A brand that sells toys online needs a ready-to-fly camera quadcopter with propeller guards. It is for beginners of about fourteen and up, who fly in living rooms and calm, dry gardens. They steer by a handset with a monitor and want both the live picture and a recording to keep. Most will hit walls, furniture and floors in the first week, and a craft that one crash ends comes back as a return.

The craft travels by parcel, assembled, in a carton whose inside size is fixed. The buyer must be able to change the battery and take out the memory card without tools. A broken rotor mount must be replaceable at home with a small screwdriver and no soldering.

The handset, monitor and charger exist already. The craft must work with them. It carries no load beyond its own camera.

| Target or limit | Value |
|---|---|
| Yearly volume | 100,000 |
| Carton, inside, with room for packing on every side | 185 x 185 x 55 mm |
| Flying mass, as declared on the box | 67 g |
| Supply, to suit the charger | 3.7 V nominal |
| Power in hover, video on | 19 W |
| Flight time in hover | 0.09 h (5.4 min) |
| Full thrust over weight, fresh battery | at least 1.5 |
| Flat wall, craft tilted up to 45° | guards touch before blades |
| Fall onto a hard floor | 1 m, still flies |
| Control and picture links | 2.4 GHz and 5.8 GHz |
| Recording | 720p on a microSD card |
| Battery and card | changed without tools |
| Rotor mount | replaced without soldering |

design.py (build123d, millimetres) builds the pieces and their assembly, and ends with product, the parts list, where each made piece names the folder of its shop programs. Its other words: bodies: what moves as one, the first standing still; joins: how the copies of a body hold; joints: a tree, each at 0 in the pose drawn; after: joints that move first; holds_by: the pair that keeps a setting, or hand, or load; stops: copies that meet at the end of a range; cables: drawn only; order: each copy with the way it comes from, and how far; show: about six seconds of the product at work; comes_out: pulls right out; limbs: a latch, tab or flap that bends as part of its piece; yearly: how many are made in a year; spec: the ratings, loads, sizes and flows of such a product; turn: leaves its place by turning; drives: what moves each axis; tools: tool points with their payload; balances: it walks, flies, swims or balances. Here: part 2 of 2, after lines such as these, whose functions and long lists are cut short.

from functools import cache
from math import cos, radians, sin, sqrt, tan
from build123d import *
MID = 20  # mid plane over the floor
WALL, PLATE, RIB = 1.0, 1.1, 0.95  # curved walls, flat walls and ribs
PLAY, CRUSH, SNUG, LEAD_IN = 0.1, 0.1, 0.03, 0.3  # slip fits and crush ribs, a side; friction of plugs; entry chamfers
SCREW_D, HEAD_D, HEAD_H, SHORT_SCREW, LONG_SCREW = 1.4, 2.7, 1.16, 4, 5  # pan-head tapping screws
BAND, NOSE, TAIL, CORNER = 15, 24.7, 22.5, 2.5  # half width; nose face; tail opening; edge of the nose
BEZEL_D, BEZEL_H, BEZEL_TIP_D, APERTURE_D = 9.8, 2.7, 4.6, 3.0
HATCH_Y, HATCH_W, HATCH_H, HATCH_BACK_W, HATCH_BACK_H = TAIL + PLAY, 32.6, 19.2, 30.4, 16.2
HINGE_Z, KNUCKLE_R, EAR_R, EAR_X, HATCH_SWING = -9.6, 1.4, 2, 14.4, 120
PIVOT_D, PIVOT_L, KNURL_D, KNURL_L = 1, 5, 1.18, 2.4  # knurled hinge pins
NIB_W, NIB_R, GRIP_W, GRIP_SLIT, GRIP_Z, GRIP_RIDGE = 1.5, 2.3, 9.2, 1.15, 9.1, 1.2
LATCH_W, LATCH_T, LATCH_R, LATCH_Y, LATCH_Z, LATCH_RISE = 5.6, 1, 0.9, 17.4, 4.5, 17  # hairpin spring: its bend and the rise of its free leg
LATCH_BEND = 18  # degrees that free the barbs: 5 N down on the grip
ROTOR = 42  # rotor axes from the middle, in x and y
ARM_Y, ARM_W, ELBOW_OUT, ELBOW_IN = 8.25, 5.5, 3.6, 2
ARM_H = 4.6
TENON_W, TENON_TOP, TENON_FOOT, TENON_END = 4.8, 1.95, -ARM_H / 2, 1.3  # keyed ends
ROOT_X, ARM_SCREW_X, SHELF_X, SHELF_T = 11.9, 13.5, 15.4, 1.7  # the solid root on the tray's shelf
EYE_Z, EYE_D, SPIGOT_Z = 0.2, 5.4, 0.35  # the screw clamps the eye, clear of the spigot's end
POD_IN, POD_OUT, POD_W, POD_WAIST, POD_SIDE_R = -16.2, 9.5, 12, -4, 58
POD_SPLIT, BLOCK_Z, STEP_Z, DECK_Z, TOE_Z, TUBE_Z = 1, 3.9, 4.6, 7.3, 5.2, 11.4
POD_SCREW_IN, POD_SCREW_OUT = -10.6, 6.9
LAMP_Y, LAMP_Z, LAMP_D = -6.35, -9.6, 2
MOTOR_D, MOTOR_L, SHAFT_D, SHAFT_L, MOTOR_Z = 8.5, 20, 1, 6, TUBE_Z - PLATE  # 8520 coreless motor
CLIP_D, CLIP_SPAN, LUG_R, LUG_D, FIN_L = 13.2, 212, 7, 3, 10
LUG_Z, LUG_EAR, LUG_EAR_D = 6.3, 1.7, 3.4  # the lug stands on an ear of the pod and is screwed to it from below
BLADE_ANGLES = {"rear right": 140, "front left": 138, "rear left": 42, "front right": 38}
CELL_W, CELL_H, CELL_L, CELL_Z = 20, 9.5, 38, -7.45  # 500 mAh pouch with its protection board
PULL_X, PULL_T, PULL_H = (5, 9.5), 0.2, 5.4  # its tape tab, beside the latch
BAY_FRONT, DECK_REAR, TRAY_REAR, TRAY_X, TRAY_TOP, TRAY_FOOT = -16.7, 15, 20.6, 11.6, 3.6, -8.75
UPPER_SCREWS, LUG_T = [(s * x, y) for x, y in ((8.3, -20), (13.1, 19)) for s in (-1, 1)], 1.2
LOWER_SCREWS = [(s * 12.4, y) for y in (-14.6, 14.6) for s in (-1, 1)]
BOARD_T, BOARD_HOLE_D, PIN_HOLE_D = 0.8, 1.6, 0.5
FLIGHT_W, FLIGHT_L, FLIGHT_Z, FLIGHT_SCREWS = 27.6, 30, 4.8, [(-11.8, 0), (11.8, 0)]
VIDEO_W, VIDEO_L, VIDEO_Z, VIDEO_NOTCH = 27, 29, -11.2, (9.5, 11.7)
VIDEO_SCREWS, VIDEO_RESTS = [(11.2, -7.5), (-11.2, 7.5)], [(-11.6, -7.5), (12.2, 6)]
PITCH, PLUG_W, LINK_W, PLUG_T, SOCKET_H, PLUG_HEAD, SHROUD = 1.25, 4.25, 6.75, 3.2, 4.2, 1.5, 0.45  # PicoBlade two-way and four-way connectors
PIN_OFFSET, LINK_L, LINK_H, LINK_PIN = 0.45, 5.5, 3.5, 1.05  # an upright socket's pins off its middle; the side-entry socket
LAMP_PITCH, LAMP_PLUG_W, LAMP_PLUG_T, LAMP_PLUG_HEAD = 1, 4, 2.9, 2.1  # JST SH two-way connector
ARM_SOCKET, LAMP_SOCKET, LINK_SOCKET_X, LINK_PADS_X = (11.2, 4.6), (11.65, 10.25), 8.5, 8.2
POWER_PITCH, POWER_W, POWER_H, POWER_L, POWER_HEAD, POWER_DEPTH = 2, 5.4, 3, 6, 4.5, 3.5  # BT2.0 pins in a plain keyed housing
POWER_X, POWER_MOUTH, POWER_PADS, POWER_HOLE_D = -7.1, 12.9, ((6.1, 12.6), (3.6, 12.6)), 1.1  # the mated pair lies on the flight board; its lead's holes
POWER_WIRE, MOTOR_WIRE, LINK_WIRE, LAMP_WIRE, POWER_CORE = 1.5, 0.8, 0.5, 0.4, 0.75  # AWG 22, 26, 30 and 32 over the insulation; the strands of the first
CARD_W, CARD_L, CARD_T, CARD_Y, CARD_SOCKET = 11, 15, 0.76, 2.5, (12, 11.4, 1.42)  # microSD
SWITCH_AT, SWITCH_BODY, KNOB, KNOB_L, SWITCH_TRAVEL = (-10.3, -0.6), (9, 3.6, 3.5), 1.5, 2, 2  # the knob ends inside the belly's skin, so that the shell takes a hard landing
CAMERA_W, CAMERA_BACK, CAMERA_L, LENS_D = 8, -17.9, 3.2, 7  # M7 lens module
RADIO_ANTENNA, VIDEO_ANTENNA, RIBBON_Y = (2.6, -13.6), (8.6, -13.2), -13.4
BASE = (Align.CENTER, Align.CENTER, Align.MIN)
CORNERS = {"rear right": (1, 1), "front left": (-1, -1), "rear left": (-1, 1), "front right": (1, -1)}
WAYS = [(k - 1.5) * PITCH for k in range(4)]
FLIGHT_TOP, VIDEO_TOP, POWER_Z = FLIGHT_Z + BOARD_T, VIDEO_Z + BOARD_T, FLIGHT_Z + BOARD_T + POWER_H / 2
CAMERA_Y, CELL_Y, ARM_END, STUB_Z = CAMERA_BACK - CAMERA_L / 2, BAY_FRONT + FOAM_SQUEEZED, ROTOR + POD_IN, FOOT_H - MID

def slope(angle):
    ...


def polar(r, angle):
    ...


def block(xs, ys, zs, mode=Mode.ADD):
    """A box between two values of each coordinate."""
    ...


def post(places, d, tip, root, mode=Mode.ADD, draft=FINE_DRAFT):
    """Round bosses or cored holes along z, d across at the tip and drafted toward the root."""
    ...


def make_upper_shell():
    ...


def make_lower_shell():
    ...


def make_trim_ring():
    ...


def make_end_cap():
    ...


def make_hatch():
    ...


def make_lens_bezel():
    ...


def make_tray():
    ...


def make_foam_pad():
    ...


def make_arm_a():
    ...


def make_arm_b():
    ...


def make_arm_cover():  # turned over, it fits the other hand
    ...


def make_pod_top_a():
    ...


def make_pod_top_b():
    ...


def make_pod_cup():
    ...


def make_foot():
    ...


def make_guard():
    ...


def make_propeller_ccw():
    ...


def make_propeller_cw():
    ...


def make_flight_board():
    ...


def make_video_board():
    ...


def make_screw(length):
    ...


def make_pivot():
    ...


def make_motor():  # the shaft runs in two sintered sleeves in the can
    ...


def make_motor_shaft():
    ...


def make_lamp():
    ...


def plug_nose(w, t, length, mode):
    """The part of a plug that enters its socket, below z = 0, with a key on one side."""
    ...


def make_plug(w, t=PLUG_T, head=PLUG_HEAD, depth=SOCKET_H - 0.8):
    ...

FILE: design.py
def make_socket(w, t, length=SOCKET_H, depth=SOCKET_H - 0.8, pins=()):
    """A socket with its mouth on z = 0, and its pins, if it has any, through the board behind it."""
    with BuildPart() as socket:
        block((-w / 2, w / 2), (-t / 2, t / 2), (-length, 0))
        plug_nose(w - 2 * SHROUD, t - 2 * SHROUD, depth, Mode.SUBTRACT)
        for x in pins:
            post([(x, -PIN_OFFSET)], PIN_HOLE_D - 0.1, -length - BOARD_T - 0.5, -length, draft=0)
    return socket.part


def make_link_socket():
    """It lies on its board, with its pins toward -y."""
    with BuildPart() as socket:
        block((-LINK_W / 2, LINK_W / 2), (-LINK_H / 2, LINK_H / 2), (-LINK_L, 0))
        plug_nose(LINK_W - 2 * SHROUD, PLUG_T - 2 * SHROUD, SOCKET_H - 0.8, Mode.SUBTRACT)
        with Locations([Plane((way, -LINK_H / 2, LINK_PIN - LINK_L), z_dir=(0, -1, 0)) for way in WAYS]):
            Cylinder((PIN_HOLE_D - 0.1) / 2, BOARD_T + 0.5, align=BASE)
    return socket.part


def make_battery():
    with BuildPart() as cell:
        block((-CELL_W / 2, CELL_W / 2), (0, CELL_L), (0, CELL_H))
        fillet(cell.edges().filter_by(Axis.Y), 1.5)
        block(PULL_X, (CELL_L, CELL_L + PULL_T), (CELL_H / 2, CELL_H + PULL_H))
        # The strands of its two short leads, bent forward and soldered to the plug
        y, z = POWER_MOUTH + POWER_HEAD - CELL_Y, POWER_Z - CELL_Z
        with BuildSketch(Plane.XZ.offset(-y)):
            with Locations([(POWER_X + s * POWER_PITCH / 2, z) for s in (-1, 1)]):
                Circle(POWER_CORE / 2)
        revolve(axis=Axis((0, y, CELL_H - PLAY), (-1, 0, 0)), revolution_arc=90)
    return cell.part


def make_camera():
    """The axis of the lens is z, from the nose face outward."""
    back = -NOSE - CAMERA_BACK
    with BuildPart() as camera:
        block((-CAMERA_W / 2, CAMERA_W / 2), (-CAMERA_W / 2, CAMERA_W / 2), (back, back + CAMERA_L))
        with BuildSketch(Plane.XZ):
            with BuildLine():
                Polyline((0, 2.1), (0, back + CAMERA_L), (LENS_D / 2, back + CAMERA_L), (LENS_D / 2, 0.5), (APERTURE_D / 2 - 0.1, 1.7))
                RadiusArc((APERTURE_D / 2 - 0.1, 1.7), (0, 2.1), -2.65)
            make_face()
        revolve(axis=Axis.Z)
    return camera.part


def make_card():
    with BuildPart() as card:
        with BuildSketch():
            Polygon((-CARD_W / 2, 0), (CARD_W / 2 - 1.3, 0), (CARD_W / 2 - 1.3, 5), (CARD_W / 2, 6.4), (CARD_W / 2, CARD_L), (-CARD_W / 2, CARD_L), align=None)
        extrude(amount=-CARD_T)
        block((-CARD_W / 2, CARD_W / 2), (CARD_L - 1.5, CARD_L), (-1, -CARD_T))
    return card.part


def make_card_socket():
    w, length, h = CARD_SOCKET
    with BuildPart() as socket:
        block((-w / 2, w / 2), (-0.5, length - 0.5), (-h, 0))
        block((-CARD_W / 2, CARD_W / 2), (0, length), (SNUG - 0.4 - CARD_T, -0.4), Mode.SUBTRACT)
    return socket.part


def make_switch():
    w, t, h = SWITCH_BODY
    with BuildPart() as switch:
        block((-w / 2, w / 2), (-t / 2, t / 2), (-h, 0))
        block((-SWITCH_TRAVEL / 2 - KNOB, SWITCH_TRAVEL / 2 + KNOB), (-1.05, 1.05), (0.4 - h, 1.7 - h), Mode.SUBTRACT)
        block((-(SWITCH_TRAVEL + KNOB) / 2 - PLAY, (SWITCH_TRAVEL + KNOB) / 2 + PLAY), (-KNOB / 2 - 0.05, KNOB / 2 + 0.05), (-h, 0.4 - h), Mode.SUBTRACT)
    return switch.part


def make_switch_slider():
    h = SWITCH_BODY[2]
    with BuildPart() as slider:
        block((-KNOB, KNOB), (-1, 1), (0.45 - h, 1.65 - h))
        block((-KNOB / 2, KNOB / 2), (-KNOB / 2, KNOB / 2), (-h - KNOB_L, 0.45 - h))
    return slider.part


# ---------------------------------------------------------------- assembly

CENTRE = Pos(0, 0, MID)
ARM_AT = {corner: CENTRE * Rot(0, 0, 0 if sy > 0 else 180) for corner, (sx, sy) in CORNERS.items()}
POD_AT = {corner: Pos(sx * ROTOR, sy * ROTOR, 0) * ARM_AT[corner] for corner, (sx, sy) in CORNERS.items()}
A, B = list(CORNERS)[:2], list(CORNERS)[2:]  # the two diagonals: anticlockwise and clockwise from above
UP = Rot(180, 0, 0)  # a screw that is driven from below
NOSE_AT = CENTRE * Pos(0, -NOSE, 0) * Rot(90, 0, 0)
SOCKET_TOP, LINK_Z = FLIGHT_TOP + SOCKET_H, VIDEO_Z - LINK_H / 2
SOCKET_AT = [CENTRE * Pos(sx * ARM_SOCKET[0], sy * ARM_SOCKET[1], SOCKET_TOP) * Rot(0, 0, -90 * sy) for sx, sy in CORNERS.values()]
LAMP_SOCKET_AT = [CENTRE * Pos(sx * LAMP_SOCKET[0], sy * LAMP_SOCKET[1], SOCKET_TOP) * Rot(0, 0, -90 * sx) for sx, sy in CORNERS.values()]
LINK_MOUTH = LINK_SOCKET_X - LINK_PIN + LINK_L
LINK_AT = CENTRE * Location(Plane((LINK_MOUTH, 0, LINK_Z), (0, -1, 0), (1, 0, 0)))
POWER_PLACE = CENTRE * Location(Plane((POWER_X, POWER_MOUTH, POWER_Z), (-1, 0, 0), (0, 1, 0)))
SWITCH_PLACE = CENTRE * Pos(*SWITCH_AT, VIDEO_Z) * Rot(0, 0, 90)

if __name__ == "__main__":
    ring, cap, cover, cup, foot, guard = make_trim_ring(), make_end_cap(), make_arm_cover(), make_pod_cup(), make_foot(), make_guard()
    arm_a, arm_b, pod_a, pod_b, ccw, cw = make_arm_a(), make_arm_b(), make_pod_top_a(), make_pod_top_b(), make_propeller_ccw(), make_propeller_cw()
    motor, shaft, lamp, plug, socket = make_motor(), make_motor_shaft(), make_lamp(), make_plug(PLUG_W), make_socket(PLUG_W, PLUG_T, pins=(-PITCH / 2, PITCH / 2))
    short, long, pivot, pad = make_screw(SHORT_SCREW), make_screw(LONG_SCREW), make_pivot(), make_foam_pad()
    lamp_plug, lamp_socket = make_plug(LAMP_PLUG_W, LAMP_PLUG_T, LAMP_PLUG_HEAD), make_socket(LAMP_PLUG_W, LAMP_PLUG_T)
    power_plug, power_socket = make_plug(POWER_W, POWER_H, POWER_HEAD, POWER_DEPTH), make_socket(POWER_W, POWER_H, POWER_L, POWER_DEPTH)
    assembly = Compound(children=[
        CENTRE * make_tray(),  # Tray-1
        CENTRE * make_upper_shell(),  # Upper shell-1
        CENTRE * make_lower_shell(),  # Lower shell-1
        *[CENTRE * Rot(0, turn, 0) * ring for turn in (0, 180)],  # Trim ring
        *[CENTRE * Rot(0, 0, turn) * cap for turn in (0, 180)],  # End cap
        CENTRE * make_hatch(),  # Hatch-1
        *[CENTRE * Pos(s * HATCH_W / 2, NOSE, HINGE_Z) * Rot(0, -90 * s, 0) * pivot for s in (1, -1)],  # Pivot
        NOSE_AT * make_lens_bezel(),  # Lens bezel-1
        *[ARM_AT[c] * arm_a for c in A],  # Arm A
        *[ARM_AT[c] * arm_b for c in B],  # Arm B
        *[ARM_AT[c] * Pos(0, 0, (PLATE - ARM_H) / 2) * Rot(0, 180 * (c in B), 0) * cover for c in CORNERS],  # Arm cover
        *[POD_AT[c] * pod_a for c in A],  # Pod top A
        *[POD_AT[c] * pod_b for c in B],  # Pod top B
        *[POD_AT[c] * cup for c in CORNERS],  # Pod cup
        *[POD_AT[c] * Pos(0, 0, -MID) * foot for c in CORNERS],  # Foot
        *[POD_AT[c] * Rot(0, 0, 90 * (c in B)) * guard for c in CORNERS],  # Guard
        *[Pos(POD_AT[c].position) * Rot(0, 0, BLADE_ANGLES[c]) * ccw for c in A],  # Propeller CCW
        *[Pos(POD_AT[c].position) * Rot(0, 0, BLADE_ANGLES[c]) * cw for c in B],  # Propeller CW
        *[POD_AT[c] * Pos(0, 0, MOTOR_Z) * motor for c in A],  # Motor CCW
        *[POD_AT[c] * Pos(0, 0, MOTOR_Z) * motor for c in B],  # Motor CW
        *[POD_AT[c] * Pos(0, 0, MOTOR_Z) * shaft for c in A],  # Motor shaft CCW
        *[POD_AT[c] * Pos(0, 0, MOTOR_Z) * shaft for c in B],  # Motor shaft CW
        *[POD_AT[c] * Pos(0, LAMP_Y, LAMP_Z) * lamp for c in CORNERS],  # Lamp
        CENTRE * Pos(0, 0, FLIGHT_Z) * make_flight_board(),  # Flight board-1
        CENTRE * Pos(0, 0, VIDEO_Z) * make_video_board(),  # Video board-1
        *[place * socket for place in SOCKET_AT],  # Arm socket
        *[place * plug for place in SOCKET_AT],  # Arm plug
        *[place * lamp_socket for place in LAMP_SOCKET_AT],  # Lamp socket
        *[place * lamp_plug for place in LAMP_SOCKET_AT],  # Lamp plug
        LINK_AT * make_link_socket(),  # Link socket-1
        LINK_AT * make_plug(LINK_W),  # Link plug-1
        POWER_PLACE * power_socket,  # Battery socket-1
        POWER_PLACE * power_plug,  # Battery plug-1
        CENTRE * Pos(0, CELL_Y, CELL_Z) * make_battery(),  # Battery-1
        NOSE_AT * make_camera(),  # Camera-1
        CENTRE * Pos(0, CARD_Y, VIDEO_Z) * make_card_socket(),  # Card socket-1
        CENTRE * Pos(0, CARD_Y, VIDEO_Z - 0.4) * make_card(),  # Memory card-1
        SWITCH_PLACE * make_switch(),  # Switch-1
        SWITCH_PLACE * Pos(-SWITCH_TRAVEL / 2, 0, 0) * make_switch_slider(),  # Switch slider-1
        CENTRE * Pos(0, CAMERA_Y, CAMERA_W / 2) * pad,  # Foam pad-1
        CENTRE * Pos(0, BAY_FRONT, CELL_Z + CELL_H / 2) * Rot(-90, 0, 0) * pad,  # Foam pad-2
        *[POD_AT[c] * Pos(0, POD_SCREW_IN, EYE_Z - WALL) * UP * short for c in CORNERS],  # Short screw
        *[CENTRE * Pos(x, y, FLIGHT_TOP) * short for x, y in FLIGHT_SCREWS],  # Short screw
        *[CENTRE * Pos(x, y, VIDEO_TOP) * short for x, y in VIDEO_SCREWS],  # Short screw
        *[POD_AT[c] * Pos(0, POD_SCREW_OUT, POD_SPLIT - WALL) * UP * long for c in CORNERS],  # Long screw
        *[CENTRE * Pos(sx * ARM_SCREW_X, sy * ARM_Y, TENON_FOOT - SHELF_T) * UP * long for sx, sy in CORNERS.values()],  # Long screw
        *[CENTRE * Pos(x, y, 0) * UP * long for x, y in UPPER_SCREWS],  # Long screw
        *[CENTRE * Pos(x, y, TRAY_FOOT - WALL) * UP * long for x, y in LOWER_SCREWS],  # Long screw
        *[POD_AT[c] * Pos(*polar(LUG_R, 45 + 90 * (c in B)), LUG_Z - LUG_EAR) * UP * long for c in CORNERS],  # Long screw
    ])


# ---------------------------------------------------------------- wiring

def cable(d, colour, corners, first="frame", last="frame"):
    """A lead along straight runs between corners, with bends of three diameters' radius or more."""
    points = [Vector(p) + Vector(0, 0, MID) for p in corners]
    ways = [(b - a).normalized() for a, b in zip(points, points[1:])]
    through = [(points[0], ways[0])]
    for corner, u, v in zip(points[1:], ways, ways[1:]):
        reach = max(3.2 * d, 1.3) * slope(u.get_angle(v) / 2)
        through += [(corner - u * reach, u), (corner + v * reach, v)]
    through.append((points[-1], ways[-1]))
    through = [row for row, after in zip(through, through[1:]) if (after[0] - row[0]).length > 0.1 or row is through[0]] + through[-1:]
    rows = [[first, [round(v, 2) for v in p], [round(v, 3) for v in way]] for p, way in through]
    rows[-1][0] = last
    return {"d": d, "finish": f"{colour} plastic", "through": rows}


def arm_wires(corner):
    """Motor pair and lamp pair: one lead of each on either side of the pod's post, side by side round the elbow, down out of the root, and up to their plugs."""
    sx, sy = CORNERS[corner]
    can, wires = MOTOR_Z - MOTOR_L, []
    for s, colour in zip((-1, 1), ("white", "black") if corner in A else ("red", "blue")):
        lane, z, dip, riser, top = s * MOTOR_WIRE / 2, -0.65, -6.3, 3.1 - 0.45 * s, SOCKET_TOP + PLUG_HEAD
        pin = (ARM_SOCKET[0], ARM_SOCKET[1] - s * PITCH / 2)
        pod = [(3 * s, -1.3, can), (3 * s, -1.3, can - 2.9), (3.2 * s, -6.8, can - 2.9), (3.4 * s, -6.8, z), (3.2 * s, POD_SCREW_IN - 1.7, z), (lane, POD_IN + 1.6, z)]
        body = [(ROTOR + lane, ARM_Y - lane, z), (16, ARM_Y - lane, z), (16.3 + 0.42 * s, ARM_Y - lane, dip), (16.3 + 0.42 * s, riser, dip), (16.05, riser, top + 2.6), (*pin, top + 2.6), (*pin, top)]
        wires.append((MOTOR_WIRE, colour, pod, body))
    for s, colour in zip((1, -1) if corner in A else (-1, 1), ("#b0502a", "#c89a50")):  # the red lead is the anode's, on pin 1
        lane, z, dip, riser, top = s * 0.95, -0.1, -3.8 + 0.3 * s, 5.1 + 0.25 * s, SOCKET_TOP + LAMP_PLUG_HEAD
        pin = (LAMP_SOCKET[0], LAMP_SOCKET[1] + s * LAMP_PITCH / 2)
        pod = [(0.6 * s, LAMP_Y, LAMP_Z + 2.2), (0.6 * s, LAMP_Y, -5), (2.3 * s, -8, -2.6), (2.7 * s, -9.4, z), (2.7 * s, POD_SCREW_IN - 1.3, z), (lane, POD_IN + 2, z)]
        body = [(ROTOR + lane, ARM_Y - lane + 1.1, z), (ROTOR + lane - 1.1, ARM_Y - lane, z), (17.5, ARM_Y - lane, z), (17.5, ARM_Y - lane, dip), (17.5, riser, dip), (17.5, riser, 5), (14.4, pin[1], 10), (14.4, pin[1], top + 1.3), (*pin, top + 1.3), (*pin, top)]
        wires.append((LAMP_WIRE, colour, pod, body))
    return [cable(d, colour, [(sx * x, sy * y, z) for x, y, z in [(ROTOR + x, ROTOR + y, z) for x, y, z in pod] + body]) for d, colour, pod, body in wires]


def battery_wires():
    """The cell's short lead, and the craft's flying lead of 50 mm, which lies in a loop under the roof and follows the cell out of the tail."""
    bend, wires = 3.2 * POWER_WIRE, []
    for s, (x, y), colour in zip((-1, 1), POWER_PADS, ("red", "black")):
        pin, high, front = POWER_X + s * POWER_PITCH / 2, FLIGHT_TOP + bend + 0.4, -9.8 + s * POWER_PITCH / 2
        tail, root = POWER_MOUTH + POWER_HEAD, CELL_Z + CELL_H - PLAY
        wires.append(cable(POWER_WIRE, colour, [(pin, tail, POWER_Z), (pin, tail + POWER_Z - root, POWER_Z), (pin, tail + POWER_Z - root, root)], "battery", "battery"))
        loop = [(x, y, FLIGHT_TOP), (x, y, high), (x, front, high), (pin, front, high), (pin, -0.5, high), (pin, 4.7, POWER_Z), (pin, POWER_MOUTH - POWER_L, POWER_Z)]
        wires.append(cable(POWER_WIRE, colour, loop, last="socket"))
    return wires


def body_wires():
    loop = ((LINK_PADS_X, FLIGHT_TOP), (LINK_PADS_X, 11.9), (-1, 11.9), (-1, 15.4), (13, 15.4), (16.4, 11.5), (16.4, LINK_Z), (LINK_MOUTH + PLUG_HEAD, LINK_Z))  # the loop's slack lets the belly be unplugged
    link = [cable(LINK_WIRE, colour, [(x, y, z) for x, z in loop]) for y, colour in zip(WAYS, ("red", "black", "yellow", "white"))]
    ribbon = cable(0.2, "#c07820", [(0, CAMERA_BACK - 0.3, -CAMERA_W / 2), (0, CAMERA_BACK - 0.3, VIDEO_TOP + 0.4), (0, RIBBON_Y, VIDEO_TOP + 0.4)])
    x, y = RADIO_ANTENNA
    radio = cable(0.5, "grey", [(x, y, FLIGHT_TOP), (x, y, 12.4), (-4, -6, 14.6), (-4, 9, 14.2)])
    x, y = VIDEO_ANTENNA
    video = cable(0.5, "black", [(x, y, VIDEO_Z), (x, y, -12.9), (x - 1.5, -8, -14.4), (x - 6, -3, -15.2)])
    return [*link, ribbon, radio, video]


# ---------------------------------------------------------------- product

def copies(name, numbers):
    return [f"{name}-{n}" for n in numbers]


def limb(k):
    """The copies of the k-th arm."""
    hand, turn, n = "AB"[k // 2], ("CCW", "CW")[k // 2], k % 2 + 1
    named = {part: f"{part} {kind}-{n}" for kind, parts in ((hand, ("Arm", "Pod top")), (turn, ("Motor", "Motor shaft", "Propeller"))) for part in parts}
    return named | {part: f"{part}-{k + 1}" for part in ("Arm cover", "Pod cup", "Foot", "Lamp", "Guard", "Arm socket", "Arm plug", "Lamp socket", "Lamp plug", "Short screw", "Long screw")} | {"Guard screw": f"Long screw-{k + 17}"}


def put(names, way=None, travel=None):
    step = {"put": [names] if isinstance(names, str) else names}
    return step | {"from": way, "travel": travel} if way else step


def moulded(folder, material="ABS", finish="#202024 plastic"):
    return {"folder": folder, "material": material, "finish": finish}


def bought(name, finish, grams, material="PA6"):
    return {"bought": name, "finish": finish, "material": material, "grams": grams}


LIMBS = {corner: limb(k) for k, corner in enumerate(CORNERS)}
ABOVE, BELOW, BEHIND = [0, 0, 1], [0, 0, -1], [0, 1, 0]
MOTOR = "coreless DC motor 8.5 x 20 mm, 3.7 V 7 W, 33000 rpm, {}, with AWG 26 leads"
SWITCH = f"slide switch SPDT 9 x 3.6 mm, actuator {KNOB_L} mm high, 6 V 0.3 A"
FULL_RPM = 18000
turned = dict.fromkeys(CORNERS, 0)


def spin(seconds, shares):
    for corner, share in zip(CORNERS, shares):
        turned[corner] += 1080 * share * seconds
    return {"move": {f"{corner} rotor": round(angle) for corner, angle in turned.items()}, "seconds": seconds, "steady": True}


product = {
    "name": "GTeng FPV quadcopter with propeller guards",
    "yearly": 100000,
    "pieces": {
        "Tray": moulded("tray"),
        "Upper shell": moulded("upper_shell"),
        "Lower shell": moulded("lower_shell"),
        "Trim ring": moulded("trim_ring", finish="#a8200e paint"),
        "End cap": moulded("end_cap"),
        "Hatch": moulded("hatch", "PP"),
        "Lens bezel": moulded("lens_bezel"),
        "Arm A": moulded("arm_a"),
        "Arm B": moulded("arm_b"),
        "Arm cover": moulded("arm_cover"),
        "Pod top A": moulded("pod_top_a"),
        "Pod top B": moulded("pod_top_b"),
        "Pod cup": moulded("pod_cup", finish="#d8d8dc plastic"),
        "Foot": moulded("foot", "silicone", "black rubber"),
        "Guard": moulded("guard", "PP", "#18181a plastic"),
        "Propeller CCW": moulded("propeller_ccw", "PA6", "#14161c plastic"),
        "Propeller CW": moulded("propeller_cw", "PA6", "#14161c plastic"),
        "Foam pad": {"folder": "foam_pad", "material": "foam", "finish": "dark grey foam"},
        "Flight board": {"folder": "flight_board", "material": "FR4", "finish": "green plastic"},
        "Video board": {"folder": "video_board", "material": "FR4", "finish": "red plastic"},
        "Motor CCW": bought(MOTOR.format("anticlockwise"), "chrome", 4.85, "steel"),
        "Motor shaft CCW": bought(MOTOR.format("anticlockwise"), "chrome", 0.15, "steel"),
        "Motor CW": bought(MOTOR.format("clockwise"), "chrome", 4.85, "steel"),
        "Motor shaft CW": bought(MOTOR.format("clockwise"), "chrome", 0.15, "steel"),
        "Lamp": bought("LED lamp 2 mm, 2 V 10 mA, with leads", "clear", 0.05, "acrylic"),
        "Battery": bought("lithium-polymer battery 902035, 3.7 V 500 mAh 25C, with protection board, thermistor, pull tab and lead", "#b8bcc4 plastic", 13, "aluminium"),
        "Battery plug": bought("battery plug BT2.0, 2 pins at 2.0 mm, keyed, 9 A, 15 A in bursts", "white plastic", 0.2),
        "Battery socket": bought("battery socket BT2.0 on an AWG 22 lead, 2 pins at 2.0 mm, keyed, 9 A, 15 A in bursts", "white plastic", 0.2),
        "Arm socket": bought("upright PicoBlade socket 53047-0210, 2 pins at 1.25 mm, keyed, 2.5 A", "#eee6d0 plastic", 0.06),
        "Arm plug": bought("PicoBlade crimp plug 51021-0200, 2 pins at 1.25 mm, keyed, 2.5 A on AWG 26", "white plastic", 0.05),
        "Lamp socket": bought("upright JST SH socket BM02B-SRSS-TB, 2 pins at 1.0 mm, keyed, 1 A", "#eee6d0 plastic", 0.06),
        "Lamp plug": bought("JST SH crimp plug SHR-02V-S-B, 2 pins at 1.0 mm, keyed, 1 A", "white plastic", 0.04),
        "Link socket": bought("side-entry PicoBlade socket 53048-0410, 4 pins at 1.25 mm, keyed, 1 A", "#eee6d0 plastic", 0.1),
        "Link plug": bought("PicoBlade crimp plug 51021-0400, 4 pins at 1.25 mm, keyed, 1 A", "white plastic", 0.1),
        "Camera": bought("camera module 720p with M7 lens and flat cable, 3 V 0.15 W", "#0a0c14 plastic", 0.8, "PC"),
        "Card socket": bought("microSD socket, push-pull", "chrome", 0.3, "stainless steel 304"),
        "Memory card": bought("microSD card 4 GB", "black plastic", 0.25, "PC"),
        "Switch": bought(SWITCH, "chrome", 0.25),
        "Switch slider": bought(SWITCH, "black plastic", 0.03),
        "Pivot": bought(f"knurled hinge pin {PIVOT_D} x {PIVOT_L}", "zinc steel", 0.03, "steel"),
        "Short screw": {"bought": f"TAPPING {SCREW_D}x{SHORT_SCREW}"},
        "Long screw": {"bought": f"TAPPING {SCREW_D}x{LONG_SCREW}"},
    },
    "bodies": {
        "frame": ["Tray-1"],
        **{f"{corner} rotor": [part["Propeller"], part["Motor shaft"]] for corner, part in LIMBS.items()},
        "hatch": ["Hatch-1"],
        "battery": ["Battery-1", "Battery plug-1"],
        "socket": ["Battery socket-1"],
        "slider": ["Switch slider-1"],
    },
    "joins": [
        *[[part[a], part[b], how] for part in LIMBS.values() for a, b, how in (
            ("Motor", "Pod top", "press"), ("Propeller", "Motor shaft", "press"), ("Foot", "Pod cup", "snap"), ("Lamp", "Pod cup", "glue"))],
        # Solvent cement, ABS to ABS
        *[[part["Arm cover"], part["Arm"], "glue"] for part in LIMBS.values()],
        *[[f"Trim ring-{n}", f"End cap-{n}", "glue"] for n in (1, 2)],
        *[[part[socket], "Flight board-1", "solder"] for part in LIMBS.values() for socket in ("Arm socket", "Lamp socket")],
        *[[part, "Video board-1", "solder"] for part in ("Link socket-1", "Card socket-1", "Switch-1")],
        ["Battery plug-1", "Battery-1", "solder"],
        *[[pivot, "Lower shell-1", "press"] for pivot in copies("Pivot", (1, 2))],
        # Plugs and card are held by their spring contacts and friction locks, and pull out by hand
        *[[part[f"{kind} plug"], part[f"{kind} socket"], "press"] for part in LIMBS.values() for kind in ("Arm", "Lamp")],
        ["Link plug-1", "Link socket-1", "press"],
        ["Memory card-1", "Card socket-1", "press"],
        # The pads are stuck on with double-sided tape
        ["Foam pad-1", "Camera-1", "glue"],
        ["Foam pad-2", "Tray-1", "glue"],
    ],
    "joints": [
        *[{"name": f"{corner} rotor", "type": "hinge", "on": "frame", "moves": f"{corner} rotor", "at": [sx * ROTOR, sy * ROTOR, MID + MOTOR_Z], "axis": [0, 0, sx * sy]} for corner, (sx, sy) in CORNERS.items()],
        # The grip is pressed down, and then draws the hatch open
        {"name": "hatch", "type": "hinge", "on": "frame", "moves": "hatch", "at": [0, NOSE, MID + HINGE_Z], "axis": [-1, 0, 0], "range": [0, HATCH_SWING], "after": {"latch": LATCH_BEND}, "holds_by": ["latch", "Upper shell-1"]},
        # The cell is drawn out by its tab and brings the mated plugs along; they are parted and joined outside the craft
        {"name": "battery", "type": "slide", "on": "frame", "moves": "battery", "at": [0, 0, MID + CELL_Z + CELL_H / 2], "axis": BEHIND, "range": [0, 44], "after": {"hatch": HATCH_SWING}, "comes_out": True},
        {"name": "unplug", "type": "slide", "on": "battery", "moves": "socket", "at": [POWER_X, POWER_MOUTH, MID + POWER_Z], "axis": [0, -1, 0], "range": [0, POWER_DEPTH + 1],
         "after": {"hatch": HATCH_SWING, "battery": 30}, "comes_out": True, "holds_by": ["Battery socket-1", "Battery plug-1"]},
        {"name": "switch", "type": "slide", "on": "frame", "moves": "slider", "at": [*SWITCH_AT, MID + VIDEO_Z - 2.5], "axis": BEHIND, "range": [0, SWITCH_TRAVEL], "holds_by": ["Switch slider-1", "Switch-1"]},
    ],
    "limbs": [{"name": "latch", "of": "Hatch-1", "box": [[-GRIP_W / 2 - PLAY, LATCH_Y - LATCH_R - LATCH_T - PLAY, LATCH_Z], [GRIP_W / 2 + PLAY, NOSE + PLAY, GRIP_Z + GRIP_RIDGE + PLAY]],
               "at": [0, LATCH_Y - LATCH_R - LATCH_T / 2, MID + LATCH_Z], "axis": [-1, 0, 0], "range": [0, LATCH_BEND]}],
    "stops": [
        {"joint": "hatch", "at": HATCH_SWING, "between": ["Hatch-1", "Lower shell-1"]},
        *[{"joint": "switch", "at": end, "between": ["Switch slider-1", "Switch-1"]} for end in (0, SWITCH_TRAVEL)],
    ],
    # Direct drive, 1.06 mN m an ampere; 0.71 ohm in the winding, 0.1 in leads, plug, MOSFET and shunt, and 0.055 in the cell and its plug.
    # Hover is 13400 rpm and 1.2 A; on a full cell all four rotors reach 18000 rpm and 33 g at 2.1 A; a blocked one takes 4.9 A until the controller cuts it.
    "drives": [{"joint": f"{corner} rotor", "by": [part["Motor"], part["Motor shaft"]], "rated": 0.002, "peak": 0.005, "speed": FULL_RPM * 6, "brake": False} for corner, part in LIMBS.items()],
    "tools": [{"on": "Camera-1", "at": [0, -NOSE - BEZEL_H, MID], "payload_kg": 0}],  # it carries nothing but its own camera
    "balances": True,
    # Rails
    #   VBAT  3.7 V, 5.1 A in hover and 8.8 A at full throttle: battery, keyed BT2.0 pair, flying lead to J1 on the flight board, motors, lamps, and link wire 1 to the video board
    #   VSW   3.7 V, 40 mA: slide switch SW1 on the video board, link wire 3 back to the flight board; it feeds the flight logic
    #   +3V0  3.0 V, 40 mA from U4: flight controller U1, inertial sensor U2, 2.4 GHz receiver U3
    #   video 3.0 V, 0.25 A and 1.2 V, 0.15 A from two step-down converters, which lose 0.1 W: recorder, card, camera and 5.8 GHz transmitter; 1.1 W in all
    # Loads and inputs
    #   four motors, 2.1 A each: low-side MOSFETs Q1 to Q4 with flyback diodes and a shunt each, arm plugs J2 to J5, the thick pair in each arm
    #   four lamps, 5 mA each: transistor Q5, lamp plugs J8 to J11, the thin pair in each arm
    #   camera: flat cable to the video board; ground: link wire 2; one wire antenna on each board
    #   link wire 4 enables the video converters and carries the shutter's pulses; the controller takes it low once the craft has stood for two minutes, so that the cell stays cool
    # Limits
    #   the controller reads the shunts: over 2.5 A in one motor for 0.2 s stops all four, by when the plug's contacts have warmed 8 K and the winding 18 K; it ramps the throttle to keep the sum under the cell's 12.5 A
    #   it also eases the throttle to keep VBAT above 3.2 V, which an empty cell still gives in hover; the video 3.0 V holds down to 3.15 V in, and its chips run on to 2.85 V
    #   stop: with the switch off, the gate resistors hold all four MOSFETs open; the battery plug removes all power
    "cables": [*[wire for corner in CORNERS for wire in arm_wires(corner)], *battery_wires(), *body_wires()],

    # Motor and lamp come with their plugs on, and their leads are laid in the arm before its cover goes on: each arm is tested, fitted and replaced as one unit.
    # Its plugs go through the end cap's socket ahead of the root. The battery socket hangs out of the tail on its lead until the cell is plugged to it.
    # The link plug goes in just before the belly closes
    "order": [
        *[step for corner, part in LIMBS.items() for step in (
            {"group": f"{corner} cup", "steps": [put(part["Pod cup"]), put(part["Lamp"], ABOVE, 16), put(part["Foot"], BELOW, 5)]},
            {"group": corner, "steps": [
                put(part["Pod top"]), put(part["Guard"], ABOVE, 8), put(part["Guard screw"], BELOW, 18), put([part["Motor"], part["Motor shaft"]], BELOW, 27),
                put(part["Arm"], BELOW, 12), put(part["Arm cover"], BELOW, 6), put(f"@{corner} cup", BELOW, 16), put([part["Short screw"], part["Long screw"]], BELOW, 24)]})],
        *[{"group": side, "steps": [put(f"End cap-{n}"), put(f"Trim ring-{n}", [-s, 0, 0], 8), put(f"@rear {side}", [s, 0, 0], 15), put(f"@front {side}", [s, 0, 0], 15)]}
          for side, n, s in (("right", 1, 1), ("left", 2, -1))],
        {"group": "flight", "steps": [put("Flight board-1"), put([*copies("Arm socket", range(1, 5)), *copies("Lamp socket", range(1, 5))], ABOVE, 5)]},
        {"group": "cell", "steps": [put("Battery-1"), put("Battery plug-1", [0, -1, 0], 4), put("Battery socket-1", [0, -1, 0], 6)]},
        {"group": "video", "steps": [put("Video board-1"), put(["Link socket-1", "Card socket-1"], BELOW, 5), put(["Switch-1", "Switch slider-1"], BELOW, 5), put("Link plug-1", [1, 0, 0], 6)]},
        {"group": "camera", "steps": [put("Camera-1"), put("Lens bezel-1", [0, -1, 0], 8), put("Foam pad-1", ABOVE, 4)]},
        {"group": "belly", "steps": [put("Lower shell-1"), put("@video", ABOVE, 22), put(copies("Short screw", (7, 8)), ABOVE, 18), put("@camera", ABOVE, 10)]},
        put("Tray-1"), put("Foam pad-2", BEHIND, 42),
        put("@right", [1, 0, 0], 10), put("@left", [-1, 0, 0], 10), put(copies("Long screw", range(5, 9)), BELOW, 22),
        put("@flight", ABOVE, 18), put(copies("Short screw", (5, 6)), ABOVE, 18), put([*copies("Arm plug", range(1, 5)), *copies("Lamp plug", range(1, 5))], ABOVE, 14),
        put("Upper shell-1", ABOVE, 22), put(copies("Long screw", range(9, 13)), BELOW, 26),
        put("@belly", BELOW, 28), put(copies("Long screw", range(13, 17)), BELOW, 16),
        put("Memory card-1", BEHIND, 26),
        put("@cell", BEHIND, 44),
        put("Hatch-1", BEHIND, 12) | {"turn": {"at": [0, NOSE, MID + HINGE_Z], "axis": [-1, 0, 0], "angle": 60}},
        put("Pivot-1", [1, 0, 0], 7), put("Pivot-2", [-1, 0, 0], 7),
        put([part["Propeller"] for part in LIMBS.values()], ABOVE, 12),
    ],
    "show": [
        {"move": {"switch": SWITCH_TRAVEL}, "seconds": 0.4}, {"light": True, "seconds": 0.4},
        spin(0.6, (0.3, 0.3, 0.3, 0.3)), spin(1.4, (0.7, 0.7, 0.7, 0.7)), spin(0.9, (1, 0.5, 1, 0.5)), spin(0.9, (1, 0.5, 0.5, 1)), spin(0.9, (1, 1, 0.5, 0.5)), spin(0.6, (0.3, 0.3, 0.3, 0.3)),
    ],
    "spec": {"size": [165, 165, None], "grams": 67, "volts": 3.7, "watts": 19, "run_hours": 0.09},
}
